People with planted rimless tanks keep asking us for a good colour light, and what's out there is either a toy or costs as much as the tank. I want a clamp-on RGB aquarium light for tanks 40 to 60 cm long and 25 to 30 cm front to back, with glass from 5 to 12 mm. It needs at least 4,500 lm, with red, green and blue dimmed separately from a phone over Bluetooth. It runs off our standard isolated adapter: 36 V, 2.5 A, 5.5 x 2.5 barrel plug, centre plus. No mains near the water.

The light itself, leaving out its support and cable, should stay within 400 x 160 x 40 mm, and the whole thing under 2.5 kg. It must sit over the middle of any of those tanks. Owners should be able to move it at least 60 mm front to back and 80 mm up and down by hand, without tools. If somebody lets go while adjusting, it must stop at least 15 mm above the rim. It shouldn't sag or lean more than 2.5 degrees, and a 40 N knock on its worst corner mustn't make it slip or bend. It lives in warm, damp air over fresh water, so IP43 please. Keep whatever the LEDs are mounted on below 75 °C in a 30 °C room, or they won't last.

We'll make about 10,000 a year. Aim for 45 dollars ex works, with no more than 40,000 dollars of tooling. We have our own assembly benches, machining centres, lathes, a punch press and a brake. Around us are moulders, die casters, extruders, platers, anodisers, powder coaters, rubber and plastics converters, board assemblers and the usual catalogue suppliers.

**Design reasoning**

## What the tank and the knock demand

4,500 lm from mixed red, green and blue at about 60 lm/W takes 75 W. That is 75 / 36 = 2.1 A, within the adapter's 2.5 A. I expect about 50 W of it to become heat in the head.

I take the head as 1.7 kg, or 17 N, and design for a 50 N knock where 40 N is asked. Both act far in front of the glass, so tipping sets the size of the stand, not weight.

## Choices that fix the layout

| Question | Chosen | Alternative | Why it loses |
|---|---|---|---|
| Support | one arm from the rear pane | a clamp on each side pane, with a bar across | the bar must stretch from 400 to 600 mm, and two clamps must be levelled |
| Cooling | fins and a small fan | fins alone | see below |
| Body | aluminium extrusion | pressure die casting | a tool for a 350 mm casting would take most of the tooling money |
| Arm | 6 mm aluminium | 5 mm | about 3° of sag |
| LED board | two-layer FR4 with thermal vias | aluminium core, one copper layer | three colours' strings have to cross |

Without a fan, a head of this size has about 0.15 m² of useful surface, as air hardly moves in narrow channels closed below. At 6 W/m²K it sheds 0.9 W/K, so 50 W puts it 55 K above the room, at 85 °C. A head at the full 400 x 160 mm has 1.28 times the plan area. It would weigh about 2.2 kg and take the lamp to about 2.8 kg.

## One section that is heat sink, bay and lamp body

The housing is 348.4 mm long, in one open section. Its 4 mm floor carries the LED board below and seven 2 mm fins above. The fins are 20 mm tall at 10 mm pitch. Behind them a roofed bay takes the control board in two grooves. The bay opens downwards, so the Bluetooth aerial looks out through the plastic cover.

Two fins stand on ribs 6.5 mm wide. The LED board's screws enter them from below and the fan's from above, all in blind holes, so none of them makes a leak.

The LED board has 80 points, each of three single LEDs. A filled silicone pad of 0.25 mm joins it to the floor and insulates its copper. The pad costs 50 x 0.00025 / (1.5 x 0.340 x 0.074) = 0.3 K.

## Moving air without wetting the electronics

A 50 mm fan sits in a pocket of the fins and blows down into a gutter 28 mm long. The gutter opens seven channels, six between the fins and one beside the bay. A 200 mm guard roofs them, so the air runs outwards and leaves near the ends. At half the fan's free 18 m³/h the air warms by 50 / (0.0025 x 1.2 x 1005) = 17 K.

Water that falls in stays above the floor. Each of the eight channels has a 5 mm drain through both end caps, level with its floor. Gaskets close the ends, a gland seals the supply lead and a grommet the fan's lead. Sealant beds the mount block over its three holes in the roof.

The cover slides in plain grooves. Foam at its ends stops it and takes up its growth.

## Holding on to glass

The clamp is a channel with a 21 mm throat. A 1 mm pad and 7 mm swivel feet leave 13 mm for glass. Two M6 thumb screws at 0.5 N m give 0.5 / (0.2 x 0.006) = 417 N each.

The screws stand 20 mm above the jaw pad's lower edge. Before the grip gives, it can resist 834 x 0.020 = 16.7 N m. On 12 mm glass the knock and the weight make 50 x 0.2375 + 17 x 0.178 = 14.9 N m.

The clamp is 160 mm long to spare thin panes. On 5 mm glass the moment is 14.7 N m. Spread evenly along the clamp, it bends the pane with 6 x 14,700 / (160 x 5 x 5) = 22 MPa, where a 98 mm clamp would make 36 MPa. The screws stand 35 mm in from the ends, so that they press the whole length.

## Height and reach from one bent bar

The upright slides in a groove of the clamp, 0.3 mm wider than the bar. At the top of the travel 19 mm of straight edge is still guided, so the lean is at most 0.3 / 19, or 0.9°. A star knob locks it.

The slot's end is the upper stop. Two pins come down on two keepers as the lower one, with the head, if level, 30 mm over the rim. At 20 mm, sag and slack would leave only 7 mm under the front edge at full reach.

The keepers are screwed to the clamp and lap over the upright's edges, so they hold and stop it however slack the knob is. Pins set closer in, to land on the knob's washer, would miss it after four turns. The keepers leave the upright 0.4 mm of play, 0.6 mm at most. At the lower stop that is 0.6 / 35 = 0.017 rad, no more than a quarter turn of the knob gives, 0.25 / 14 = 0.018 rad.

The head hangs on an M8 stud in the arm's second slot and is locked by a square hand nut. The head drops with this nut as it is unscrewed, so a second nut, fixed on the stud with thread locker, stops it after a quarter turn. The mount block's cheeks keep it square. The block also holds the arm 13 mm above the guard, because the arm passes over the fan when the head is drawn back.

The upright is weakest at the pin holes, with a section modulus of 130 mm³. The bending moment is 50 x 0.2615 + 17 x 0.202 = 16.5 N m, or 127 MPa. Side load adds about 10 MPa. 5052-H32 yields at about 160 MPa.

Sag in the upright at full height is 3,400 x 153 / (70,000 x 504) = 0.015 rad, or 0.8°. The reach adds about 0.5°, and I estimate 0.7° for clamp and pane. A 5 mm bar bends 1.73 times as much.

## Pieces, materials and processes at 10,000 a year

| Piece | Material | Process and what it asks |
|---|---|---|
| Housing | 6063-T6, black anodised | extrude, saw, mill, tap; open section, rounded roots |
| End caps | 5052-H32, 3 mm, anodised | blank, pierce, countersink; one blank, sunk on opposite faces |
| Fan guard | 5052-H32, 1.5 mm, anodised | blank and pierce; webs wider than the sheet is thick |
| Arm | 5052-H32, 6 mm, anodised | blank, bend, drill, tap; inner radius 10 mm, slots clear of the bend |
| Glass clamp | 6063-T6, anodised | extrude, saw, mill the groove, tap |
| Mount block, hand nut | 6063-T6, anodised | saw from bar, mill, tap |
| Keepers | 6063-T6, anodised | saw from bar, mill, drill; one shape, turned over for the other side |
| Cover | opal polycarbonate, 2 mm | die cut; flat, no moulding tool |
| Thermal pad; clamp pads and cap gaskets | filled silicone; EPDM | die cut; plain outlines |
| End seals | EPDM foam | cut from strip |
| LED and control boards | FR4 | etch, place, solder, varnish |

Fan, screws, stop nut, knob, swivel feet, spring pins, gland, clip and leads are bought.

## Building from the inside out

1. Fit grommet and gland. Bed the mount block, then fit its stud and screws from inside the bay.
2. Lay the pad and screw down the LED board. Slide in the control board and wire the supply lead.
3. Screw fan and guard to the ribs, and plug in fan and harness.
4. Close the left end, slide in the cover and close the right end.
5. Press the stop pins into the arm, lay it on the mount block and tighten the hand nut. Run the stop nut down on it with thread locker, and turn it back a quarter turn.
6. Fit the clamp's keepers, pads, screws and feet.
7. At the tank, fit the clamp, slide the arm into it from above and fit the knob, then clip the socket to the arm.

## Against the brief

| Target | Verdict |
|---|---|
| 4,500 lm | to be tested; 75 x 60 = 4,500 lm leaves nothing to spare, so the LEDs' output through the opal cover has to be worked out first |
| Three colours dimmed separately by phone | to be tested; the control board needs a driver for each colour and a Bluetooth module |
| 36 V, 2.5 A adapter | met: 2.1 A. Only 36 V reaches the lamp; the adapter's lead, which isn't in the model, must be long enough to keep the mains away from the water |
| Light within 400 x 160 x 40 mm | met: 356 x 140 x 38 mm over the guard's screw heads; the gland counts with the cable |
| Under 2.5 kg | to be tested; estimate 2.3 kg |
| Glass 5 to 12 mm | fits, with room for 13 mm; whether the thin panes bear the knock is to be tested |
| Over the middle of 25 to 30 cm tanks | met: needs 113 to 145 mm from the inner glass, has 102 to 172 mm |
| 60 mm front to back, 80 mm in height, by hand | front to back met: 70 mm; the height is 80 mm as drawn, with nothing left for tolerances, so the upright's slot must run lower by those of both stops |
| Stops 15 mm above the rim | to be tested: 30 mm with the head level, but at the front edge at full reach sag and the upright's play in the keepers take about 12 mm. The hand nut's 0.31 mm of play over its 35 mm width takes about 1 mm more, which leaves 30 - 12 - 1 = 17 mm, as a drop at full reach with both slack must show |
| Sag or lean 2.5° | to be tested; about 2° sag, 0.9° lean |
| 40 N knock | to be tested; the sums hold at 50 N for clamp, upright and knob, and the hand nut's grip is still to be worked out |
| IP43 | to be tested on the whole lamp; the DC socket, outside the closed chamber, has no rating yet and needs one. The head breathes past its cover, so the varnished boards also need a trial in warm, damp air |
| Below 75 °C | to be tested; estimate 66 °C |
| 45 dollars, 40,000 dollars of tooling | not costed: pieces, assembly and tools have to be priced before release; served by extrusions, flat sheet parts, a die-cut cover and bought hardware |

The weak spots come from my choices, and the thin pane stays open:

- FR4 carries heat less well than an aluminium core. If the fan stops at full power, the LED board would pass 75 °C, so the control board must dim the lamp from 70 °C on, by a thermistor on the LED board. So far the model has only the thermistor's wires.
- Three single LEDs mix their colours less closely than one RGB package would.
- The guard's 4 mm slots leave the fan open to spray, so its motor is potted.
- A thin pane may not bear the knock that the stand bears. Broken glass cuts and floods, so the long clamp spreads the load along the rim, at the price of 120 g, and before release a knock on a full 5 mm tank must prove it. If the pane breaks, the clamp must be made longer.
- The knob needs about 1.4 N m to keep the upright seated through a 50 N knock.

design.py (build123d, millimetres) builds the pieces and their assembly, and ends with product, the parts list, where each made piece names the folder of its shop programs. Its other words: bodies: what moves as one, the first standing still; joins: how the copies of a body hold; joints: a tree, each at 0 in the pose drawn; after: joints that move first; holds_by: the pair that keeps a setting, or hand, or load; flexible: thin and springy; stops: copies that meet at the end of a range; cables: drawn only; order: each copy with the way it comes from, and how far; show: about six seconds of the product at work; stands: false if it is held, hung or bolted down; mounted: what a wall, door or bench holds; comes_out: pulls right out; prop: only held or worked on; carries: the load of its use; yearly: how many are made in a year; spec: the ratings, loads, sizes and flows of such a product.

FILE: design.py
"""Clamp-on RGB aquarium light, 75 W: a finned head on a bent, slotted arm, clamped to the rear pane of a tank."""
import math
from build123d import *

# Head: x along it, y = 0 on its middle, z = 0 on its underside
HEAD_L, HEAD_W, HEAD_H = 356, 140, 34
BEVEL, NOSE, EDGE_R = 10, 5.5, 1.5
CAP_T = 3
GASKET_T, SEAM = 1, 0.8  # a cap's screws are run in until its gasket is squeezed to the seam all round
HOUSING_L = HEAD_L - 2 * (CAP_T + SEAM)
OPENING, LIP = 110, 1.5  # between the lips that carry the cover
FOAM_T, FOAM_GAP, GROWTH = 3, 2, 0.2  # foam at the cover's ends, the gap that it fills, and room for the warm cover
COVER_L, COVER_W, COVER_T, COVER_R = HOUSING_L - 2 * FOAM_GAP - GROWTH, 116, 2, 1
GROOVE_W, GROOVE_H = COVER_W + 1, COVER_T + 0.4  # the cover slides freely, and the warm head breathes past it
END_SEAL_L, END_SEAL_H = OPENING - 1, COVER_T + 2  # it enters between the lips
WALL, ROOT_R = 2, 0.5
SEAT_Z, FLOOR_T, ROOF_T = 10, 4, 4  # seat of the LED board, the floor over it and the bay's roof
FLOOR_Z, ROOF_Z = SEAT_Z + FLOOR_T, HEAD_H - ROOF_T
FINS, FIN_PITCH = 7, 10
BAY_WALL_Y, BAY_Y = 28, 42  # front wall and middle of the dry bay for the control board
FIN_YS = [BAY_WALL_Y - FIN_PITCH * (k + 1) for k in range(FINS)]
RIB_YS, RIB_W, RIB_Z = (FIN_YS[5], FIN_YS[1]), 6.5, 25  # two fins stand on ribs, whose blind holes take the screws
BLIND_TAP, RUN_OUT = 7.5, 2  # a blind hole is drilled deeper than it is tapped
CARD_SPAN, CARD_SLOT, CARD_LIP_W, CARD_LIP_T = 26, 2, 2, 1.5  # grooves for the control board
PORT_Y, PORT_ZS, RIB_PORT_Z, PORT_TAP = 59.5, (8, 25), 21, 12  # blind holes for the caps' screws
CAP_HOLES = [(side * PORT_Y, z) for side in (-1, 1) for z in PORT_ZS] + [(y, RIB_PORT_Z) for y in RIB_YS]
DRAIN_D, FRONT_DRAIN_Y = 5, -63  # each channel drains through both caps, level with its floor
FEET = [(y, RIB_W if y in RIB_YS else WALL) for y in (BAY_WALL_Y, *FIN_YS)]
DRAINS = [(y, FLOOR_Z + DRAIN_D / 2) for y in (FRONT_DRAIN_Y, *[(a - v / 2 + b + w / 2) / 2 for (a, v), (b, w) in zip(FEET, FEET[1:])])]
CORE = {3: 2.5, 4: 3.3, 6: 5, 8: 6.8}  # tap drills
CLEAR = {3: 3.4, 4: 4.5, 8: 9}  # clearance holes
SINK_D = 6.8  # for ISO 10642 M3

# Boards
VOLTS, WATTS = 36, 75
BOARD_T, BOARD_R, BOARD_HOLE = 1.6, 2, 3.2
LED_L, LED_W, LED_Y = 340, 74, -17
LED_COLUMNS, LED_ROWS, COLUMN_PITCH, ROW_PITCH, FIELD_Y = 16, 5, 19, 12, 5  # 80 RGB points
LED_HOLES = [(side * COLUMN_PITCH * k, y - LED_Y) for side in (-1, 1) for k in (2, 5, 8) for y in RIB_YS]
LED_PLUG, PLUG_PITCH = (LED_L / 2 - 10.5, LED_W / 2 - 4.4), 1.5
THERMAL_T, THERMAL_HOLE = 0.25, 4
LED_Z = SEAT_Z - THERMAL_T
CONTROL_L, CONTROL_W = HOUSING_L - 0.8, CARD_SPAN - 0.6  # it reaches from cap to cap
INLET_X, FAN_PLUG_X, OUTLET_X = -84, 14, 140  # its connectors
CONTROL_Z = SEAT_Z + CARD_LIP_T + BOARD_T

# Fan and cable ways
FAN_S, FAN_T, FAN_P, FAN_HOLE, FAN_BORE, FAN_HUB = 50, 10, 40, 4.3, 47.2, 25  # standard 50 mm fan
FAN_BLADES, FAN_ARMS, FAN_ARM = 7, 3, 2
FAN_WIRE, FAN_WIRE_PITCH = 1, 1.25  # for the lead's JST GH plug
POCKET_L, GUTTER_L = 56, 28  # the fan's seat on the ribs, and the air way under it
FAN_Y, FAN_Z = sum(RIB_YS) / 2, HEAD_H + 0.5 - FAN_T  # the guard is clamped on the fan, 0.5 clear of the fins
FAN_HOLES = [(x * FAN_P / 2, y * FAN_P / 2) for x in (-1, 1) for y in (-1, 1)]
GUARD_L, GUARD_T, GUARD_R, GUARD_FRONT, GUARD_BACK = 200, 1.5, 3, -33, 43  # edges from the fan's axis
VENTS, VENT_W, VENT_PITCH = 7, 4, 7
GROMMET_Y, GROMMET_HOLE, GROMMET_PANEL, GROMMET_SPOT, GROMMET_RUN = 21, 8, 1.5, 13, 10  # the board's plug passes the hole
COUPLER_X, COUPLER_L, COUPLER_W, COUPLER_H = 36, 27, 6.5, 9  # the fan unplugs here, in the rear channel
COUPLER_Y = BAY_WALL_Y - FIN_PITCH / 2
GLAND_X, GLAND_D, GLAND_H, LEAD_HOLE = 100, 8, 14, 8
LEAD_D, SOCKET_D, SOCKET_L = 4.5, 10.4, 32

# Stand
ARM_W, ARM_T, ARM_R = 35, 6, 5
BEND_R = 10
MOUNT_H, NUT_H, EDGE_BREAK, STUD_D, STUD_L = 15, 13, 0.4, 8, 50
NUT_PLAY = 1.25 / 4  # a quarter turn of the hand nut, up to the stop nut
MOUNT_SCREW_X, MOUNT_TAP = 12.5, 10
GUIDE_W, GUIDE_D = ARM_W + 0.3, 3  # groove in the clamp's back that keeps the head level
MOUNT_W, CHEEK_H = 40, 2.5  # the same groove in the mount block keeps it square
UPRIGHT_H, SLOT_W, SLOT_L, SLOT_FOOT = 177, 7, 130, 7  # height to the underside of the reach
REACH, REACH_TRAVEL, REACH_SLOT_W = 160, 70, 8.5  # stud to upright
REACH_SLOT_L = REACH_TRAVEL + STUD_D
STOP_X, STOP_D, STOP_L, STOP_DEPTH = 13, 4, 8, 4  # two pins in the upright's back come down on the keepers
CLIP_DROP, CLIP_D, CLIP_X, CLIP_T = 19, 10, 13, 1.2  # clip for the lead's socket
CLAMP_L, CLAMP_H, CLAMP_R = 160, 35, 0.5  # long, to spread the load on a thin pane
JAW_T, THROAT, BACK_T, CROWN_T, THROAT_R = 4.5, 21, 13, 5, 1  # for panes of 5 to 12
CLAMP_D = JAW_T + THROAT + BACK_T
KEEPER_IN, KEEPER_OUT, KEEPER_X, KEEPER_PITCH = 11.5, 29.5, 24, 18  # edges and screws, from the clamp's middle
KEEPER_SEAT = ARM_T - GUIDE_D + 0.4  # the upright's play under the keepers' lips
KEEPER_T = KEEPER_SEAT + 3
CLAMP_SCREW_D, SCREW_DROP, THUMB_X, THUMB_L = 6, 14, 45, 32  # one row, high up, for a long lever on the pane
FOOT_D, FOOT_H, BALL_D, BALL_Z = 15, 7, 4.5, 4  # swivel foot on each thumb screw
KNOB_D, KNOB_H, KNOB_HUB, KNOB_HUB_H, KNOB_INSERT, KNOB_STUD = 32, 21, 12, 10, 7, 20  # DIN 6336
PAD_L, PAD_T, PAD_R, JAW_PAD_W, RIM_PAD_W = CLAMP_L - 2, 1, 1, 28, THROAT - 2 * THROAT_R
WASHER_D, WASHER_T = 18, 1.6  # ISO 7093 M6; the stud's ISO 7089 M8 is as thick
CLIP_WASHER_T = 0.8  # ISO 7089 M4
PANE_L, PANE_H, GLASS = 600, 170, 6  # upper part of the tank's rear pane
HEAD_RISE = 81  # underside of the head over the rim
LOWEST_RISE = 30  # the same at the lower stop

# Places in the product
HEAD_Z = PANE_H + HEAD_RISE
REACH_Z = HEAD_Z + HEAD_H + MOUNT_H
UPRIGHT_Y = BAY_Y + REACH
CLAMP_Z = PANE_H + PAD_T + CROWN_T
BACK_Y, SCREW_Z = UPRIGHT_Y + GUIDE_D, CLAMP_Z - SCREW_DROP
JAW_Y = BACK_Y - BACK_T - THROAT
PANE_Y = JAW_Y + PAD_T + GLASS
SOCKET_AT = [CLIP_X, UPRIGHT_Y + ARM_T + CLIP_T + CLIP_D / 2, REACH_Z - CLIP_DROP - 6]
SLOT_Z = REACH_Z - UPRIGHT_H + SLOT_FOOT
RAISE, LOWER = SCREW_Z - CLAMP_SCREW_D / 2 - SLOT_Z, HEAD_RISE - LOWEST_RISE
STOP_DROP = REACH_Z - CLAMP_Z - LOWER - STOP_D / 2
OPEN = THROAT - PAD_T - GLASS - FOOT_H  # how far the feet draw back from this pane

UP, DOWN = (Align.CENTER, Align.CENTER, Align.MIN), (Align.CENTER, Align.CENTER, Align.MAX)


def strip(x0, x1, y0, y1):
    """A rectangle between two pairs of edges."""
    return Pos((x0 + x1) / 2, (y0 + y1) / 2) * Face.make_rect(abs(x1 - x0), abs(y1 - y0))


def mirrored(half):
    return half + [(-x, y) for x, y in reversed(half)]


HEAD_CORNERS = mirrored([(HEAD_W / 2 - BEVEL, 0), (HEAD_W / 2, BEVEL), (HEAD_W / 2, BEVEL + NOSE), (HEAD_W / 2 - BEVEL, HEAD_H)])


def head_outline():
    with BuildSketch() as outline:
        Polygon(*HEAD_CORNERS, align=None)
        fillet(outline.vertices(), EDGE_R)
    return outline.sketch


def housing_section():
    outline, y = head_outline(), HEAD_W / 2
    groove_z = SEAT_Z + CARD_LIP_T
    with BuildSketch() as section:
        add(outline)
        add(offset(outline, -WALL, kind=Kind.INTERSECTION, mode=Mode.PRIVATE), mode=Mode.SUBTRACT)
        add(strip(-PORT_Y, BAY_WALL_Y, ROOF_Z, HEAD_H), mode=Mode.SUBTRACT)  # open over the fins
        add(strip(BAY_WALL_Y, y, ROOF_Z, HEAD_H))  # roof of the bay
        add(strip(-y, BAY_WALL_Y, SEAT_Z, FLOOR_Z))
        for fin, foot in FEET:
            add(strip(fin - WALL / 2, fin + WALL / 2, SEAT_Z, HEAD_H))
            add(strip(fin - foot / 2, fin + foot / 2, SEAT_Z, RIB_Z))
        for side in (-1, 1):
            add(strip(side * OPENING / 2, side * y, 0, PORT_ZS[0] + RIB_W / 2))  # rail with the cover's groove
            add(strip(side * (PORT_Y - RIB_W / 2), side * y, PORT_ZS[1] - RIB_W / 2, HEAD_H))  # boss for the upper cap screw
            card = BAY_Y + side * CARD_SPAN / 2
            add(strip(card - side * CARD_LIP_W, card + side * WALL, SEAT_Z, groove_z + CARD_SLOT + CARD_LIP_T))
        add(outline, mode=Mode.INTERSECT)
        add(strip(-OPENING / 2, OPENING / 2, 0, WALL), mode=Mode.SUBTRACT)
        add(strip(-GROOVE_W / 2, GROOVE_W / 2, LIP, LIP + GROOVE_H), mode=Mode.SUBTRACT)
        add(strip(BAY_Y - CARD_SPAN / 2, BAY_Y + CARD_SPAN / 2, groove_z, groove_z + CARD_SLOT), mode=Mode.SUBTRACT)
        rounds = [v.center() for v in section.edges().filter_by(GeomType.CIRCLE).vertices()]
        fillet([v for v in section.vertices() if v.center() not in rounds], ROOT_R)
    return section.sketch


def tap_blind(places, size, depth):
    """Each place looks out of its hole."""
    with Locations(*places):
        Cylinder(CORE[size] / 2, depth + RUN_OUT, align=DOWN, mode=Mode.SUBTRACT)
        Cylinder(size / 2, depth, align=DOWN, mode=Mode.SUBTRACT)


def make_housing():
    with BuildPart() as housing:
        with BuildSketch(Plane.YZ):
            add(housing_section())
        extrude(amount=HOUSING_L / 2, both=True)
        with BuildSketch(Plane.XY.offset(FAN_Z)):  # fins taken away for the fan
            add(strip(-POCKET_L / 2, POCKET_L / 2, RIB_YS[0] - FIN_PITCH / 2, RIB_YS[1] + FIN_PITCH / 2))
        with BuildSketch(Plane.XY.offset(FLOOR_Z)):  # and for its air
            add(strip(-GUTTER_L / 2, GUTTER_L / 2, RIB_YS[0] - FIN_PITCH / 2, FIN_YS[0] + FIN_PITCH / 2))
        extrude(amount=HEAD_H, mode=Mode.SUBTRACT)
        tap_blind([Location((x, LED_Y + y, SEAT_Z), (180, 0, 0)) for x, y in LED_HOLES], 3, BLIND_TAP)
        tap_blind([(x, FAN_Y + y, FAN_Z) for x, y in FAN_HOLES], 3, BLIND_TAP)
        tap_blind([Location((end * HOUSING_L / 2, y, z), (0, end * 90, 0)) for end in (-1, 1) for y, z in CAP_HOLES], 3, PORT_TAP)
        with Locations((0, GROMMET_Y, SEAT_Z)):
            Cylinder(GROMMET_HOLE / 2, FLOOR_T, align=UP, mode=Mode.SUBTRACT)
        with BuildSketch(Plane((0, GROMMET_Y + GROMMET_RUN / 2, SEAT_Z))):  # thins the floor for the grommet, and leads its wires to the bay
            SlotCenterToCenter(GROMMET_RUN, GROMMET_SPOT, rotation=90)
        extrude(amount=FLOOR_T - GROMMET_PANEL, mode=Mode.SUBTRACT)
        with BuildSketch(Plane((0, BAY_Y, ROOF_Z))):
            Circle(CLEAR[STUD_D] / 2)
            with GridLocations(2 * MOUNT_SCREW_X, 0, 2, 1):
                Circle(CLEAR[4] / 2)
            with Locations((GLAND_X, 0)):
                Circle(GLAND_D / 2)  # M8
        extrude(amount=ROOF_T, mode=Mode.SUBTRACT)
    return housing.part


def make_end_cap():
    with BuildPart() as cap:
        extrude(head_outline(), CAP_T)
        with Locations(*[(y, z, CAP_T) for y, z in CAP_HOLES]):
            CounterSinkHole(CLEAR[3] / 2, SINK_D / 2, counter_sink_angle=90)
        with Locations(*DRAINS):
            Hole(DRAIN_D / 2)
    return cap.part


def make_left_end_cap():
    with BuildPart() as cap:
        mirror(make_end_cap(), Plane.YZ)
    return cap.part


def make_cap_gasket():
    with BuildPart() as gasket:
        extrude(head_outline(), GASKET_T)
        with Locations(*CAP_HOLES):
            Hole(CLEAR[3] / 2)
        with Locations(*DRAINS):
            Hole(DRAIN_D / 2)
    return gasket.part


def plate(length, width, thickness, radius, holes=(), hole_d=0):
    with BuildPart() as flat:
        with BuildSketch():
            RectangleRounded(length, width, radius)
            for at in holes:
                with Locations(at):
                    Circle(hole_d / 2, mode=Mode.SUBTRACT)
        extrude(amount=thickness)
    return flat.part


def make_cover():
    return plate(COVER_L, COVER_W, COVER_T, COVER_R)


def make_end_seal():  # between the cover's end and the cap gasket; it keeps the cover from sliding
    with BuildPart() as foam:
        Box(END_SEAL_L, END_SEAL_H, FOAM_T, align=UP)
    return foam.part


def make_led_board():
    return plate(LED_L, LED_W, BOARD_T, BOARD_R, LED_HOLES, BOARD_HOLE)


def make_thermal_pad():
    return plate(LED_L, LED_W, THERMAL_T, BOARD_R, LED_HOLES, THERMAL_HOLE)


def make_control_board():
    return plate(CONTROL_L, CONTROL_W, BOARD_T, BOARD_R, [(-GLAND_X, 0)], LEAD_HOLE)


def vents():
    """The guard's slots fill the fan's bore: (y, half the distance between the end centres)."""
    ys = [VENT_PITCH * (k - VENTS // 2) for k in range(VENTS)]
    return [(y, round(math.sqrt(((FAN_BORE - VENT_W / 2) / 2) ** 2 - y ** 2))) for y in ys]


def guard_outline():
    x, notch, notch_y = GUARD_L / 2, MOUNT_W / 2 + 2, BAY_Y - FAN_Y - ARM_W / 2 - 1  # the notch clears the mount block
    return mirrored([(x, GUARD_FRONT), (x, GUARD_BACK), (notch, GUARD_BACK), (notch, notch_y)])


def make_fan_guard():  # it also roofs the fins, so that the air runs along them
    with BuildPart() as guard:
        with BuildSketch() as blank:
            Polygon(*guard_outline(), align=None)
            fillet(blank.vertices(), GUARD_R)
            for y, half in vents():
                with Locations((0, y)):
                    SlotCenterToCenter(2 * half, VENT_W, mode=Mode.SUBTRACT)
            with Locations(*FAN_HOLES):
                Circle(CLEAR[3] / 2, mode=Mode.SUBTRACT)
        extrude(amount=GUARD_T)
    return guard.part


def make_mount_block():
    with BuildPart() as block:
        Box(MOUNT_W, ARM_W, MOUNT_H + CHEEK_H, align=UP)
        with Locations((0, 0, MOUNT_H)):
            Box(GUIDE_W, ARM_W, CHEEK_H, align=UP, mode=Mode.SUBTRACT)
        Hole(STUD_D / 2)  # M8
        tap_blind([Location((side * MOUNT_SCREW_X, 0, 0), (180, 0, 0)) for side in (-1, 1)], 4, MOUNT_TAP)
    return block.part


def make_hand_nut():  # squeezes the arm on the mount block and so locks the reach
    with BuildPart() as nut:
        add(plate(ARM_W, ARM_W, NUT_H, ARM_R))
        chamfer(nut.edges().filter_by(Plane.XY), EDGE_BREAK)
        Hole(STUD_D / 2)  # M8
    return nut.part


def make_arm():
    """Origin: where the upright's front face and the reach's underside would meet."""
    tip = -REACH - ARM_W / 2
    with BuildPart() as arm:
        with BuildSketch(Plane.YZ) as side:
            Polygon((0, -UPRIGHT_H), (ARM_T, -UPRIGHT_H), (ARM_T, ARM_T), (tip, ARM_T), (tip, 0), (0, 0), align=None)
            fillet(side.vertices().sort_by_distance((0, 0))[0], BEND_R)
            fillet(side.vertices().sort_by_distance((ARM_T, ARM_T))[0], BEND_R + ARM_T)
        extrude(amount=ARM_W / 2, both=True)
        fillet(arm.edges().filter_by(Axis.Y).group_by(Axis.Z)[0] + arm.edges().filter_by(Axis.Z).group_by(Axis.Y)[0], ARM_R)
        with BuildSketch(Plane.XZ):
            with Locations((0, SLOT_FOOT + SLOT_L / 2 - UPRIGHT_H)):
                SlotOverall(SLOT_L, SLOT_W, rotation=90)
            with Locations((0, -CLIP_DROP)):
                Circle(2)  # M4
        extrude(amount=-ARM_T, mode=Mode.SUBTRACT)
        with BuildSketch(Plane.XZ.offset(-ARM_T)), Locations((-STOP_X, -STOP_DROP), (STOP_X, -STOP_DROP)):
            Circle(STOP_D / 2)
        extrude(amount=STOP_DEPTH, mode=Mode.SUBTRACT)
        with BuildSketch(Plane((0, REACH_TRAVEL / 2 - REACH, 0))):
            SlotOverall(REACH_SLOT_L, REACH_SLOT_W, rotation=90)
        extrude(amount=ARM_T, mode=Mode.SUBTRACT)
    return arm.part


def clamp_section():
    """Origin: the top rear edge."""
    with BuildSketch() as section:
        add(strip(-CLAMP_D, 0, -CLAMP_H, 0))
        add(strip(-BACK_T - THROAT, -BACK_T, -CLAMP_H, -CROWN_T), mode=Mode.SUBTRACT)
        bottom, throat, top = section.vertices().group_by(Axis.Y)
        fillet(bottom + top, CLAMP_R)
        fillet([v for v in section.vertices() if abs(v.Y + CROWN_T) < 0.01], THROAT_R)
    return section.sketch


def make_glass_clamp():
    with BuildPart() as clamp:
        with BuildSketch(Plane.YZ):
            add(clamp_section())
        extrude(amount=CLAMP_L / 2, both=True)
        Box(GUIDE_W, 2 * GUIDE_D, CLAMP_H, align=DOWN, mode=Mode.SUBTRACT)
        with BuildSketch(Plane.XZ), Locations((0, -SCREW_DROP)), GridLocations(THUMB_X, 0, 3, 1):
            Circle(CLAMP_SCREW_D / 2)  # M6
        extrude(amount=BACK_T, mode=Mode.SUBTRACT)
        with BuildSketch(Plane.XZ), Locations((0, -CLAMP_H / 2)), GridLocations(2 * KEEPER_X, KEEPER_PITCH, 2, 2):
            Circle(2)  # M4
        extrude(amount=BACK_T, mode=Mode.SUBTRACT)
    return clamp.part


def make_keeper():  # holds an edge of the upright in the clamp's groove, and its top stops a pin
    with BuildPart() as keeper:
        with BuildSketch():
            add(strip(KEEPER_IN, KEEPER_OUT, 0, KEEPER_T))
            add(strip(KEEPER_IN, GUIDE_W / 2 + 0.5, 0, KEEPER_SEAT), mode=Mode.SUBTRACT)
        extrude(amount=CLAMP_H / 2, both=True)
        with BuildSketch(Plane.XZ), Locations((KEEPER_X, 0)), GridLocations(0, KEEPER_PITCH, 1, 2):
            Circle(CLEAR[4] / 2)
        extrude(amount=-KEEPER_T, mode=Mode.SUBTRACT)
    return keeper.part


def make_jaw_pad():
    return plate(PAD_L, JAW_PAD_W, PAD_T, PAD_R)


def make_rim_pad():
    return plate(PAD_L, RIM_PAD_W, PAD_T, PAD_R)


# Bought parts
def make_socket_screw(d, length, head_d, head_h, key, button=False):
    """ISO 4762, or ISO 7380 with a button head."""
    with BuildPart() as screw:
        Cylinder(head_d / 2, head_h, align=UP)
        fillet(screw.edges().sort_by(Axis.Z)[-1], head_h * (0.8 if button else 0.1))
        Cylinder(d / 2, length, align=DOWN)
        chamfer(screw.edges().sort_by(Axis.Z)[0], d / 10)
        with BuildSketch(Plane.XY.offset(head_h)):
            RegularPolygon(key / 2, 6, major_radius=False)
        extrude(amount=-0.6 * head_h, mode=Mode.SUBTRACT)
    return screw.part

def make_stud():  # ISO 4017, threaded up to its head
    with BuildPart() as bolt:
        with BuildSketch():
            RegularPolygon(6.5, 6, major_radius=False)
        extrude(amount=5.3)
        Cylinder(STUD_D / 2, STUD_L, align=DOWN)
        chamfer(bolt.edges().sort_by(Axis.Z)[0], 0.6)
    return bolt.part


def make_stop_nut():  # ISO 4032 M8
    with BuildPart() as nut:
        with BuildSketch():
            RegularPolygon(6.5, 6, major_radius=False)
        extrude(amount=6.8)
        Hole(STUD_D / 2)  # M8
    return nut.part


def make_cap_screw():  # ISO 10642 M3x12
    with BuildPart() as screw:
        Cone(1.5, 3.36, 1.86, align=DOWN)
        Cylinder(1.5, 12, align=DOWN)
        with BuildSketch():
            RegularPolygon(1, 6, major_radius=False)
        extrude(amount=-1.3, mode=Mode.SUBTRACT)
    return screw.part


def make_ring(bore, outside, height):
    with BuildPart() as ring:
        Cylinder(outside / 2, height, align=UP)
        Cylinder(bore / 2, height, align=UP, mode=Mode.SUBTRACT)
    return ring.part


def make_stop_pin():  # ISO 8752
    with BuildPart() as pin:
        add(make_ring(STOP_D - 1.6, STOP_D, STOP_L))
        Box(0.4, STOP_D, STOP_L, align=(Align.CENTER, Align.MIN, Align.MIN), mode=Mode.SUBTRACT)
    return pin.part


def make_height_knob():
    with BuildPart() as knob:
        with BuildSketch(Plane.XY.offset(KNOB_HUB_H)) as star:
            Circle(KNOB_D / 2)
            with PolarLocations(KNOB_D * 0.56, 7):
                Circle(KNOB_D * 0.15, mode=Mode.SUBTRACT)
            fillet(star.vertices(), 2)
        extrude(amount=KNOB_H - KNOB_HUB_H)
        fillet(knob.faces().sort_by(Axis.Z)[-1].edges(), 1)
        Cylinder(KNOB_HUB / 2, KNOB_HUB_H, align=UP)
        Cylinder(KNOB_INSERT / 2, 13, align=UP, mode=Mode.SUBTRACT)
    return knob.part


def make_height_screw():  # moulded into the knob
    with BuildPart() as screw:
        Cylinder(KNOB_INSERT / 2, 13, align=UP)
        Cylinder(CLAMP_SCREW_D / 2, KNOB_STUD, align=DOWN)
        chamfer(screw.edges().sort_by(Axis.Z)[0], 0.6)
    return screw.part

def make_thumb_screw():  # its ball point passes the thread and snaps into the foot
    with BuildPart() as screw:
        Cylinder(10, 5, align=UP)
        chamfer(screw.edges().filter_by(GeomType.CIRCLE), 0.6)
        with PolarLocations(10.3, 24):
            Cylinder(0.8, 5, align=UP, mode=Mode.SUBTRACT)  # flutes
        Cylinder(CLAMP_SCREW_D / 2, THUMB_L - 7, align=DOWN)
        chamfer(screw.edges().sort_by(Axis.Z)[0], 0.6)
        Cylinder(1.6, THUMB_L - BALL_D / 2, align=DOWN)
        with Locations((0, 0, BALL_D / 2 - THUMB_L)):
            Sphere(BALL_D / 2)
    return screw.part


def make_swivel_foot():  # spreads the screw's force on the glass
    with BuildPart() as foot:
        Cylinder(FOOT_D / 2, 2.5, align=UP)
        with Locations((0, 0, 2.5)):
            Cone(FOOT_D / 2, 3.5, FOOT_H - 2.5, align=UP)
        with Locations((0, 0, BALL_Z)):
            Sphere(BALL_D / 2, mode=Mode.SUBTRACT)
            Cylinder(BALL_D / 2 - 0.3, FOOT_H, align=UP, mode=Mode.SUBTRACT)
    return foot.part


def make_fan_frame():
    with BuildPart() as frame:
        add(plate(FAN_S, FAN_S, FAN_T, 4, FAN_HOLES, FAN_HOLE))
        Cylinder(FAN_BORE / 2, FAN_T, align=UP, mode=Mode.SUBTRACT)
        with BuildSketch():
            Circle(FAN_HUB / 2)
            with PolarLocations(FAN_S / 4 - 0.4, FAN_ARMS, start_angle=90):
                Rectangle(FAN_S / 2 - 0.8, 3.8)  # struts
        extrude(amount=FAN_ARM)
    return frame.part


def make_fan_rotor():
    low, high, tip = FAN_ARM + 0.4, FAN_T - 0.5, FAN_BORE / 2 - 0.7
    with BuildPart() as blade:
        for r, lean in ((FAN_HUB / 2 - 0.6, 48), (tip + 2, 28)):
            c, s = math.cos(math.radians(lean)), math.sin(math.radians(lean))
            half = 0.47 * (high - low - 0.8) / s
            with BuildSketch(Plane((r, 0, (low + high) / 2), (0, c, s), (1, 0, 0))):
                with BuildLine():
                    ThreePointArc((-half, 0), (0, 0.14 * half + 0.8), (half, 0))
                    ThreePointArc((half, 0), (0, 0.14 * half), (-half, 0))
                make_face()
        loft()
        with Locations((0, 0, low)):
            Cylinder(tip, high - low, align=UP, mode=Mode.INTERSECT)
    with BuildPart() as rotor:
        with Locations((0, 0, low)):
            Cylinder(FAN_HUB / 2, high - low, align=UP)
        with PolarLocations(0, FAN_BLADES):
            add(blade.part)
    return rotor.part


def make_grommet():  # moulded on the three wires of the fan's lead, and tight in its hole
    with BuildPart() as grommet:
        with Locations((0, 0, 0), (0, 0, -GROMMET_PANEL - 1.5)):
            Cylinder(GROMMET_HOLE / 2 + 1.5, 1.5, align=UP)
        fillet(grommet.edges().filter_by(GeomType.CIRCLE), 0.6)
        Cylinder(GROMMET_HOLE / 2 + 0.4, GROMMET_PANEL, align=DOWN)
        with GridLocations(FAN_WIRE_PITCH, 0, 3, 1):
            Hole(FAN_WIRE / 2)
    return grommet.part


def make_fan_coupler():  # plug and socket as mated
    with BuildPart() as coupler:
        Box(COUPLER_L, COUPLER_W, COUPLER_H - 2, align=UP)
        fillet(coupler.edges().filter_by(Axis.X), 1.5)
        Box(COUPLER_L / 3, COUPLER_W / 2, COUPLER_H, align=UP)  # latch
    return coupler.part


def make_cable_gland():  # seals and grips the lead where it leaves the head
    with BuildPart() as gland:
        Cylinder(GLAND_D / 2, 6, align=DOWN)
        Cylinder(5.4, GLAND_H, align=UP)
        fillet(gland.edges().sort_by(Axis.Z)[-1], 2.5)
        with BuildSketch(Plane.XY.offset(0.8), Plane.XY.offset(5.5)):  # hexagons of body and dome nut, over the sealing ring
            RegularPolygon(5.5, 6, major_radius=False)
        extrude(amount=3.5)
        Hole(LEAD_D / 2)
    return gland.part


def make_dc_socket():  # takes the 5.5 x 2.5 barrel plug of a 36 V mains adapter, centre plus
    with BuildPart() as socket:
        Cylinder(SOCKET_D / 2, SOCKET_L - 8, align=UP)
        with Locations((0, 0, SOCKET_L - 8)):
            Cone(SOCKET_D / 2, LEAD_D / 2 + 0.5, 8, align=UP)
        Cylinder(2.8, 10, align=UP, mode=Mode.SUBTRACT)
        with Locations((0, 0, 1)):
            Cylinder(1.25, 9, align=UP)
    return socket.part


def make_p_clip():  # a little smaller than the socket, which it squeezes
    r, b = (CLIP_D + CLIP_T) / 2, 1 + CLIP_T / 2  # loop and bend, to the middle of the band
    axis, upper, end = r + CLIP_T / 2, 1.5 * CLIP_T + 0.2, CLIP_X + 5
    fall = math.degrees(math.asin((axis - upper - b) / (r + b)))
    knee = (r + b) * math.cos(math.radians(fall))
    with BuildPart() as clip:
        with BuildLine(Plane.XZ) as path:
            Line((end, CLIP_T / 2), (0, CLIP_T / 2))
            CenterArc((0, axis), r, -90, -270 - fall)
            CenterArc((knee, upper + b), b, 180 - fall, 90 + fall)
            Line((knee, upper), (end, upper))
        with BuildSketch(Plane((end, 0, CLIP_T / 2), (0, 1, 0), (-1, 0, 0))):
            Rectangle(10, CLIP_T)
        sweep(path=path.line)
        with Locations((CLIP_X, 0)):
            Cylinder(2.2, 10, mode=Mode.SUBTRACT)
    return clip.part


def make_tank_pane():
    with BuildPart() as pane:
        Box(PANE_L, GLASS, PANE_H, align=UP)
    return pane.part


if __name__ == "__main__":
    head, flip, rear = Pos(0, 0, HEAD_Z), Rot(0, 180, 0), Rot(-90, 0, 0)  # rear: z points to the back
    right, left = (head * Rot(0, 0, turn) * Location(Plane.YZ.offset(HEAD_L / 2 - CAP_T)) for turn in (0, 180))
    led, control, fan = head * Pos(0, LED_Y, LED_Z) * flip, head * Pos(0, BAY_Y, CONTROL_Z) * flip, head * Pos(0, FAN_Y, FAN_Z)
    roof, knob = head * Pos(0, BAY_Y, ROOF_Z) * flip, Pos(0, UPRIGHT_Y + ARM_T + WASHER_T, SCREW_Z) * rear
    feet = [Pos(side * THUMB_X, PANE_Y, SCREW_Z) * rear for side in (-1, 1)]
    clip = Pos(0, UPRIGHT_Y + ARM_T, REACH_Z - CLIP_DROP) * rear
    cap_gasket, end_seal, cap_screw = make_cap_gasket(), make_end_seal(), make_cap_screw()
    thumb_screw, swivel_foot, stop_pin = make_thumb_screw(), make_swivel_foot(), make_stop_pin()
    keeper, keeper_screw = make_keeper(), make_socket_screw(4, 12, 7.6, 2.2, 2.5, True)
    led_screw, fan_screw = (make_socket_screw(3, length, 5.7, 1.65, 2, True) for length in (8, 16))
    mount_screw = make_socket_screw(4, 12, 7, 4, 3)
    under_cap = -(GASKET_T + SEAM) / 2
    assembly = Compound(children=[
        Pos(0, PANE_Y - GLASS / 2, 0) * make_tank_pane(),  # Tank pane-1
        Pos(0, BACK_Y, CLAMP_Z) * make_glass_clamp(),  # Glass clamp-1
        Pos(0, JAW_Y, CLAMP_Z - CROWN_T - THROAT_R - JAW_PAD_W / 2) * rear * make_jaw_pad(),  # Jaw pad-1
        Pos(0, JAW_Y + THROAT / 2, PANE_H) * make_rim_pad(),  # Rim pad-1
        *[foot * Pos(0, 0, BALL_Z - BALL_D / 2 + THUMB_L) * thumb_screw for foot in feet],  # Thumb screw
        *[foot * swivel_foot for foot in feet],  # Swivel foot
        *[Pos(0, BACK_Y, CLAMP_Z - CLAMP_H / 2) * Rot(0, turn, 0) * keeper for turn in (180, 0)],  # Keeper
        *[Pos(side * KEEPER_X, BACK_Y + KEEPER_T, CLAMP_Z - CLAMP_H / 2 + rise * KEEPER_PITCH / 2) * rear * keeper_screw for side in (-1, 1) for rise in (-1, 1)],  # Keeper screw
        Pos(0, UPRIGHT_Y, REACH_Z) * make_arm(),  # Arm-1
        *[Pos(side * STOP_X, UPRIGHT_Y + ARM_T - STOP_DEPTH, REACH_Z - STOP_DROP) * rear * Rot(0, 0, 180) * stop_pin for side in (-1, 1)],  # Stop pin
        knob * Pos(0, 0, -WASHER_T) * make_ring(6.4, WASHER_D, WASHER_T),  # Washer-1
        knob * make_height_screw(),  # Height screw-1
        knob * make_height_knob(),  # Height knob-1
        Pos(0, BAY_Y, REACH_Z + ARM_T) * make_hand_nut(),  # Hand nut-1
        Pos(0, BAY_Y, REACH_Z + ARM_T + NUT_H + NUT_PLAY) * make_stop_nut(),  # Stop nut-1
        head * Pos(0, BAY_Y, HEAD_H) * make_mount_block(),  # Mount block-1
        roof * make_ring(8.4, 16, WASHER_T),  # Stud washer-1
        roof * Pos(0, 0, WASHER_T) * make_stud(),  # Stud-1
        *[roof * Pos(side * MOUNT_SCREW_X, 0) * mount_screw for side in (-1, 1)],  # Mount screw
        head * make_housing(),  # Housing-1
        right * Pos(0, 0, under_cap) * cap_gasket,  # Cap gasket-1
        left * Pos(0, 0, under_cap + GASKET_T) * flip * cap_gasket,  # Cap gasket-2
        right * make_end_cap(),  # End cap-1
        left * make_left_end_cap(),  # Left end cap-1
        *[end * Pos(hand * y, z, CAP_T) * cap_screw for end, hand in ((right, 1), (left, -1)) for y, z in CAP_HOLES],  # Cap screw
        head * Pos(0, 0, LIP) * make_cover(),  # Cover-1
        *[end * Pos(0, LIP + COVER_T / 2, under_cap - FOAM_T) * end_seal for end in (right, left)],  # End seal
        head * Pos(0, LED_Y, LED_Z) * make_thermal_pad(),  # Thermal pad-1
        led * make_led_board(),  # LED board-1
        *[led * Pos(x, y, BOARD_T) * led_screw for x, y in LED_HOLES],  # LED board screw
        control * make_control_board(),  # Control board-1
        fan * make_fan_frame(),  # Fan frame-1
        fan * make_fan_rotor(),  # Fan rotor-1
        fan * Pos(0, 0, FAN_T) * make_fan_guard(),  # Fan guard-1
        *[fan * Pos(x, y, FAN_T + GUARD_T) * fan_screw for x, y in FAN_HOLES],  # Fan screw
        head * Pos(0, GROMMET_Y, FLOOR_Z) * make_grommet(),  # Grommet-1
        head * Pos(COUPLER_X, COUPLER_Y, FLOOR_Z) * make_fan_coupler(),  # Fan coupler-1
        head * Pos(GLAND_X, BAY_Y, HEAD_H) * make_cable_gland(),  # Cable gland-1
        Pos(*SOCKET_AT) * make_dc_socket(),  # DC socket-1
        clip * Pos(CLIP_X, 0) * Rot(0, 0, 180) * make_p_clip(),  # P-clip-1
        clip * Pos(0, 0, 2 * CLIP_T + 0.2) * make_ring(4.3, 9, CLIP_WASHER_T),  # Clip washer-1
        clip * Pos(0, 0, 2 * CLIP_T + 0.2 + CLIP_WASHER_T) * make_socket_screw(4, 8, 7.6, 2.2, 2.5, True),  # Clip screw-1
    ])


def copies(name, count):
    return [f"{name}-{k + 1}" for k in range(count)]


def made(folder, material, finish):
    return {"folder": folder, "material": material, "finish": finish}


PROFILE, SHEET, BLACK = "aluminium 6063-T6", "aluminium 5052-H32", "black anodised"
FAN = "axial fan 50 x 50 x 10, 12 V 1.2 W, 18 m3/h, potted motor IP55, with tacho wire"
KNOB = f"star knob {KNOB_D}, M6x{KNOB_STUD} stainless stud, DIN 6336"
CAP_SCREWS, LED_SCREWS = copies("Cap screw", 2 * len(CAP_HOLES)), copies("LED board screw", len(LED_HOLES))
HEAD_STEPS = [
    {"put": ["Housing-1"]},
    {"put": ["Grommet-1", "Fan coupler-1", "Cable gland-1"], "from": [0, 0, 1], "travel": 30},
    {"put": ["Mount block-1"], "from": [0, 0, 1], "travel": 10},
    {"put": ["Stud washer-1"], "from": [0, 0, -1], "travel": 35},
    {"put": ["Stud-1"], "from": [0, 0, -1], "travel": 80},
    {"put": copies("Mount screw", 2), "from": [0, 0, -1], "travel": 45},
    {"put": ["Thermal pad-1"], "from": [0, 0, -1], "travel": 15},
    {"put": ["LED board-1"], "from": [0, 0, -1], "travel": 15},
    {"put": LED_SCREWS, "from": [0, 0, -1], "travel": 20},
    {"put": ["Control board-1"], "from": [1, 0, 0], "travel": HEAD_L},
    {"put": ["Fan frame-1", "Fan rotor-1"], "from": [0, 0, 1], "travel": 55},
    {"put": ["Fan guard-1"], "from": [0, 0, 1], "travel": 45},
    {"put": copies("Fan screw", 4), "from": [0, 0, 1], "travel": 70},
    {"put": ["End seal-2"], "from": [-1, 0, 0], "travel": 10},
    {"put": ["Cap gasket-2"], "from": [-1, 0, 0], "travel": 10},
    {"put": ["Left end cap-1"], "from": [-1, 0, 0], "travel": 10},
    {"put": CAP_SCREWS[len(CAP_HOLES):], "from": [-1, 0, 0], "travel": 20},
    {"put": ["Cover-1"], "from": [1, 0, 0], "travel": HEAD_L},
    {"put": ["End seal-1"], "from": [1, 0, 0], "travel": 10},
    {"put": ["Cap gasket-1"], "from": [1, 0, 0], "travel": 10},
    {"put": ["End cap-1"], "from": [1, 0, 0], "travel": 10},
    {"put": CAP_SCREWS[:len(CAP_HOLES)], "from": [1, 0, 0], "travel": 20}]


def on_head(x, y, z, way):
    return ["head", [x, y, HEAD_Z + z], way]


def wire(d, colour, *through):
    return {"d": d, "finish": f"{colour} plastic", "through": list(through)}


PLUG_Z = CONTROL_Z - BOARD_T - 2  # where wires enter the control board's connectors
LEAD = [  # from the socket through the gland, and its two cores on through the control board to the terminal
    wire(LEAD_D, "black", ["arm", [*SOCKET_AT[:2], SOCKET_AT[2] + SOCKET_L], [0, 0, 1]], ["arm", [ARM_W, UPRIGHT_Y - 15, REACH_Z + 24], [0.5, -1, -0.2]],
         on_head(GLAND_X, BAY_Y + 18, HEAD_H + GLAND_H + 8, [0, -1, 0]), on_head(GLAND_X, BAY_Y, HEAD_H + GLAND_H - 2, [0, 0, -1]),
         on_head(GLAND_X, BAY_Y, ROOF_Z - 6, [0, 0, -1])),
    *[wire(1.6, colour, on_head(GLAND_X, BAY_Y + dy, ROOF_Z - 6, [0, 0, -1]),
           on_head(GLAND_X, BAY_Y + dy, CONTROL_Z, [0, 0, -1]), on_head(GLAND_X - 5, BAY_Y + dy, PLUG_Z, [-1, 0, 0]),
           on_head(-INLET_X, BAY_Y + dy, PLUG_Z, [-1, 0, 0])) for colour, dy in (("red", -1.25), ("black", 1.25))]]
FAN_WIRES = (("red", FAN_WIRE_PITCH), ("black", 0), ("yellow", -FAN_WIRE_PITCH))  # the plug's pins 1 to 3: 12 V, return, tacho
FAN_LEADS = [  # from the fan to the coupler, and from there through the grommet to the control board
    *[wire(FAN_WIRE, colour, on_head(k, FAN_Y + FAN_S / 2, FAN_Z + FAN_WIRE / 2, [0, 1, 0]), on_head(GUTTER_L / 2, COUPLER_Y - k, FAN_Z + 3, [1, 0, 0]),
           on_head(COUPLER_X + COUPLER_L / 2 + 3, COUPLER_Y - k, FAN_Z + 3, [1, 0, 0]),
           on_head(COUPLER_X + COUPLER_L / 2, COUPLER_Y - k, FLOOR_Z + 3.5, [-1, 0, 0])) for colour, k in FAN_WIRES],
    *[wire(FAN_WIRE, colour, on_head(COUPLER_X - COUPLER_L / 2, COUPLER_Y - k, FLOOR_Z + 3.5, [-1, 0, 0]), on_head(k, GROMMET_Y, FLOOR_Z + 2, [0, 0, -1]),
           on_head(k, GROMMET_Y, SEAT_Z + 1, [0, 0, -1]), on_head(k, BAY_WALL_Y, SEAT_Z - 1.5, [0, 1, 0]),
           on_head(2 - FAN_PLUG_X, BAY_Y + k, PLUG_Z, [-1, 0, 0])) for colour, k in FAN_WIRES]]
HARNESS = [  # a pair for each colour and one for the thermistor
    wire(1.1, colour, on_head(-OUTLET_X - 2, BAY_Y + pin, PLUG_Z + 1, [-1, 0, 0]), on_head(-LED_PLUG[0], BAY_WALL_Y + 6, 7.5 - pin / 2, [-0.3, -1, 0]),
         on_head(pin - LED_PLUG[0], LED_Y + LED_W / 2 - 2, LED_Z - BOARD_T - 1, [0, -1, 0]))
    for k, colour in enumerate(["white", "red", "white", "green", "white", "blue", "yellow", "black"]) for pin in [PLUG_PITCH * (k - 3.5)]]
CLAMP_STEPS = [
    {"put": ["Glass clamp-1"]},
    {"put": copies("Keeper", 2), "from": [0, 1, 0], "travel": 10},
    {"put": copies("Keeper screw", 4), "from": [0, 1, 0], "travel": 20},
    {"put": ["Rim pad-1"], "from": [0, 0, -1], "travel": 35},
    {"put": ["Jaw pad-1"], "path": [[0, 3, 0], [0, 0, -35]]},
    {"put": copies("Thumb screw", 2), "from": [0, 1, 0], "travel": 35},
    {"put": copies("Swivel foot", 2), "path": [[0, -5.5, 0], [0, 0, -35]]}]
ARM_STEPS = [  # onto the finished head
    {"put": ["Arm-1"], "from": [0, 0, 1], "travel": 35},
    {"put": copies("Stop pin", 2), "from": [0, 1, 0], "travel": 10},  # on the bench they're pressed into the bare arm
    {"put": ["Hand nut-1"], "from": [0, 0, 1], "travel": 25},
    {"put": ["Stop nut-1"], "from": [0, 0, 1], "travel": 15}]

product = {
    "name": "Clamp-on RGB aquarium light",
    "yearly": 10000,
    "pieces": {
        "Housing": made("housing", PROFILE, BLACK),
        "End cap": made("end_cap", SHEET, BLACK),
        "Left end cap": made("left_end_cap", SHEET, BLACK),
        "Cap gasket": made("cap_gasket", "rubber EPDM", "black rubber"),
        "Cover": made("cover", "PC", "opal white"),
        "End seal": made("end_seal", "foam", "white rubber"),  # closed-cell EPDM foam
        "LED board": made("led_board", "FR4", "white plastic"),
        "Thermal pad": made("thermal_pad", "silicone", "grey rubber"),  # ceramic-filled and tacky, 1.5 W/(m K)
        "Control board": made("control_board", "FR4", "white plastic"),
        "Fan guard": made("fan_guard", SHEET, BLACK),
        "Mount block": made("mount_block", PROFILE, BLACK),
        "Hand nut": made("hand_nut", PROFILE, BLACK),
        "Arm": made("arm", SHEET, BLACK),
        "Glass clamp": made("glass_clamp", PROFILE, BLACK),
        "Keeper": made("keeper", PROFILE, BLACK),
        "Jaw pad": made("jaw_pad", "rubber EPDM", "black rubber"),
        "Rim pad": made("rim_pad", "rubber EPDM", "black rubber"),
        "Tank pane": {"bought": "rear pane of a rimless glass tank, 6 mm", "material": "glass", "finish": "clear",
                      "prop": True},
        "Thumb screw": {"bought": f"knurled thumb screw M6 x {THUMB_L} with ball point, head 20 x 5, stainless", "material": "stainless steel 304",
                        "finish": "stainless steel", "grams": 17,
                        "threads": [{"male": True, "d": 6, "pitch": 1, "from": [0, 0, 0], "to": [0, 0, 7 - THUMB_L]}]},
        "Swivel foot": {"bought": f"snap-on swivel thrust pad {FOOT_D} for a {BALL_D} ball point", "material": "acetal", "finish": "black plastic"},
        "Height knob": {"bought": KNOB, "material": "pa6, glass-filled", "finish": "black plastic", "grams": 9},
        "Height screw": {"bought": KNOB, "material": "stainless steel 304", "finish": "stainless steel", "grams": 7.3,
                         "threads": [{"male": True, "d": 6, "pitch": 1, "from": [0, 0, 0], "to": [0, 0, -KNOB_STUD]}]},
        "Washer": {"bought": "large washer ISO7093 M6, 18 x 1.6, stainless", "material": "stainless steel 304", "finish": "stainless steel"},
        "Stop pin": {"bought": f"slotted spring pin ISO 8752 {STOP_D} x {STOP_L}, stainless", "material": "stainless spring steel 301", "finish": "stainless steel"},
        "Stop nut": {"bought": "hexagon nut ISO4032 M8, stainless", "material": "stainless steel 304", "finish": "stainless steel"},
        **{name: {"bought": size, "finish": "stainless steel"} for name, size in {
            "Stud washer": "ISO7089 M8", "Clip washer": "ISO7089 M4", "Stud": f"ISO4017 M8x{STUD_L}", "Mount screw": "ISO4762 M4x12",
            "Cap screw": "ISO10642 M3x12", "LED board screw": "ISO7380 M3x8", "Fan screw": "ISO7380 M3x16", "Clip screw": "ISO7380 M4x8",
            "Keeper screw": "ISO7380 M4x12"}.items()},
        "Fan frame": {"bought": FAN, "material": "pbt, glass-filled", "finish": "black plastic", "grams": 14},

        "Fan rotor": {"bought": FAN, "material": "pbt, glass-filled", "finish": "dark grey plastic", "grams": 10},
        "Grommet": {"bought": "three-wire lead with a moulded-on sealing grommet for an 8 mm hole, 1.5 mm panel", "material": "rubber",
                    "finish": "black rubber", "flexible": True},
        "Fan coupler": {"bought": "sealed in-line connector pair, 3-way, 2 mm pitch", "material": "pbt", "finish": "white plastic", "grams": 2},
        "Cable gland": {"bought": "cable gland M8 x 1.25 with sealing ring, cable 3 to 5 mm, nylon, IP68", "material": "pa6", "finish": "black plastic",
                        "threads": [{"male": True, "d": GLAND_D, "pitch": 1.25, "from": [0, 0, 0], "to": [0, 0, -6]}]},
        "DC socket": {"bought": "DC barrel socket 5.5 x 2.5, 48 V 5 A, moulded on a two-core lead", "material": "pvc", "finish": "black plastic", "grams": 6},
        "P-clip": {"bought": "nylon P-clip 10 mm, 10 wide, M4, black", "material": "pa6", "finish": "black plastic", "flexible": True}},
    "bodies": {
        "clamp": ["Tank pane-1", "Glass clamp-1", *copies("Keeper", 2), *copies("Keeper screw", 4)],  # with the thumb screws slack, the clamp slides along the rim and lifts off
        "left screw": ["Thumb screw-1", "Swivel foot-1"],  # on the glass a foot stands still and its screw turns in it
        "right screw": ["Thumb screw-2", "Swivel foot-2"],
        "knob": ["Height screw-1", "Height knob-1"],
        "arm": ["Arm-1", *copies("Stop pin", 2), "DC socket-1", "P-clip-1", "Clip washer-1", "Clip screw-1"],
        "head": [*[name for step in HEAD_STEPS for name in step["put"] if name != "Fan rotor-1"], "Stop nut-1"],
        "nut": ["Hand nut-1"],
        "rotor": ["Fan rotor-1"]},
    "joins": [
        ["Jaw pad-1", "Glass clamp-1", "glue"], ["Rim pad-1", "Glass clamp-1", "glue"],
        *[[f"End seal-{k}", f"Cap gasket-{k}", "glue"] for k in (1, 2)],
        *[[f"Swivel foot-{k}", f"Thumb screw-{k}", "snap"] for k in (1, 2)], *[[pin, "Arm-1", "press"] for pin in copies("Stop pin", 2)],
        ["P-clip-1", "DC socket-1", "clamp"], ["Fan coupler-1", "Housing-1", "rests"],
        ["Mount block-1", "Housing-1", "glue"],  # a bead of adhesive sealant round the three holes under it
        ["Stud-1", "Mount block-1", "glue"], ["Stop nut-1", "Stud-1", "glue"]],  # thread locker, so that neither turns with the hand nut

    "joints": [
        # The feet start on the pane as drawn; on the thinnest glass the screws go one turn further in
        *[{"name": name, "type": "screw", "on": "clamp", "moves": name, "at": [side * THUMB_X, PANE_Y, SCREW_Z], "axis": [0, 1, 0],
           "pitch": 1, "range": [0, 360 * OPEN]} for name, side in (("left screw", -1), ("right screw", 1))],
        {"name": "knob", "type": "screw", "on": "clamp", "moves": "knob", "at": [0, UPRIGHT_Y, SCREW_Z], "axis": [0, 1, 0],
         "pitch": 1, "range": [0, 360 * 13], "comes_out": True},
        {"name": "height", "type": "slide", "on": "clamp", "moves": "arm", "at": [0, UPRIGHT_Y, SCREW_Z], "axis": [0, 0, 1],
         "range": [-LOWER, RAISE], "holds_by": ["Washer-1", "Arm-1"], "after": {"knob": 90}},
        {"name": "reach", "type": "slide", "on": "arm", "moves": "head", "at": [0, BAY_Y, REACH_Z], "axis": [0, 1, 0],
         "range": [0, REACH_TRAVEL], "holds_by": ["Hand nut-1", "Arm-1"], "after": {"nut": 90}},
        {"name": "nut", "type": "screw", "on": "head", "moves": "nut", "at": [0, BAY_Y, REACH_Z + ARM_T], "axis": [0, 0, 1],
         "pitch": 1.25, "range": [0, 90]},
        {"name": "fan", "type": "hinge", "on": "head", "moves": "rotor", "at": [0, FAN_Y, HEAD_Z + FAN_Z], "axis": [0, 0, 1]}],
    "stops": [{"joint": "height", "at": -LOWER, "between": ["Stop pin-1", "Keeper-1"]},
              {"joint": "nut", "at": 90, "between": ["Hand nut-1", "Stop nut-1"]},
              {"joint": "height", "at": RAISE, "between": ["Arm-1", "Height screw-1"]},
              *[{"joint": "reach", "at": end, "between": ["Stud-1", "Arm-1"]} for end in (0, REACH_TRAVEL)],
              *[{"joint": name, "at": 360 * OPEN, "between": [f"Swivel foot-{k}", "Glass clamp-1"]} for k, name in ((1, "left screw"), (2, "right screw"))]],
    "cables": LEAD + FAN_LEADS + HARNESS,  # the fan's lead and the harness end in latching plugs, which aren't drawn
    "order": [
        {"group": "lamp", "steps": HEAD_STEPS + ARM_STEPS},  # the DC lead goes in after the control board, and all plugs before the cover
        {"group": "clamp", "steps": CLAMP_STEPS},
        {"put": ["Tank pane-1"]},
        {"put": ["@clamp"], "from": [0, 0, 1], "travel": 40},
        {"put": ["@lamp"], "from": [0, 0, 1], "travel": 60},  # the upright slides in under the keepers
        {"put": ["Washer-1"], "from": [0, 1, 0], "travel": 20},
        {"put": ["Height screw-1", "Height knob-1"], "from": [0, 1, 0], "travel": 25},
        {"put": ["P-clip-1"], "from": [0, 1, 0], "travel": 20},
        {"put": ["DC socket-1"], "from": [0, 0, 1], "travel": 35},
        {"put": ["Clip washer-1"], "from": [0, 1, 0], "travel": 20},
        {"put": ["Clip screw-1"], "from": [0, 1, 0], "travel": 20}],
    "carries": [{"on": ["Housing-1"], "newtons": 50}],  # with its own weight, four times the head
    "spec": {"volts": VOLTS, "watts": WATTS, "ip": 43,  # the supply is an isolating mains adapter, bought, which isn't drawn
             "loads": [{"on": "Housing-1", "newtons": 50, "way": [0, 0, -1], "at": [HOUSING_L / 2, -PORT_Y, HEAD_Z + HEAD_H]}]},  # a knock on the far corner
    "stands": False,
    "mounted": ["Tank pane-1"],
    "show": [{"move": {"nut": 90}, "seconds": 0.4}, {"move": {"reach": 40}, "seconds": 0.8}, {"move": {"nut": 0}, "seconds": 0.4},
             {"move": {"knob": 90}, "seconds": 0.4}, {"move": {"height": -50}, "seconds": 0.8},
             {"move": {"height": 0}, "seconds": 0.8}, {"move": {"knob": 0}, "seconds": 0.4},
             {"light": True, "move": {"fan": 2160}, "seconds": 2.5, "steady": True}],
}
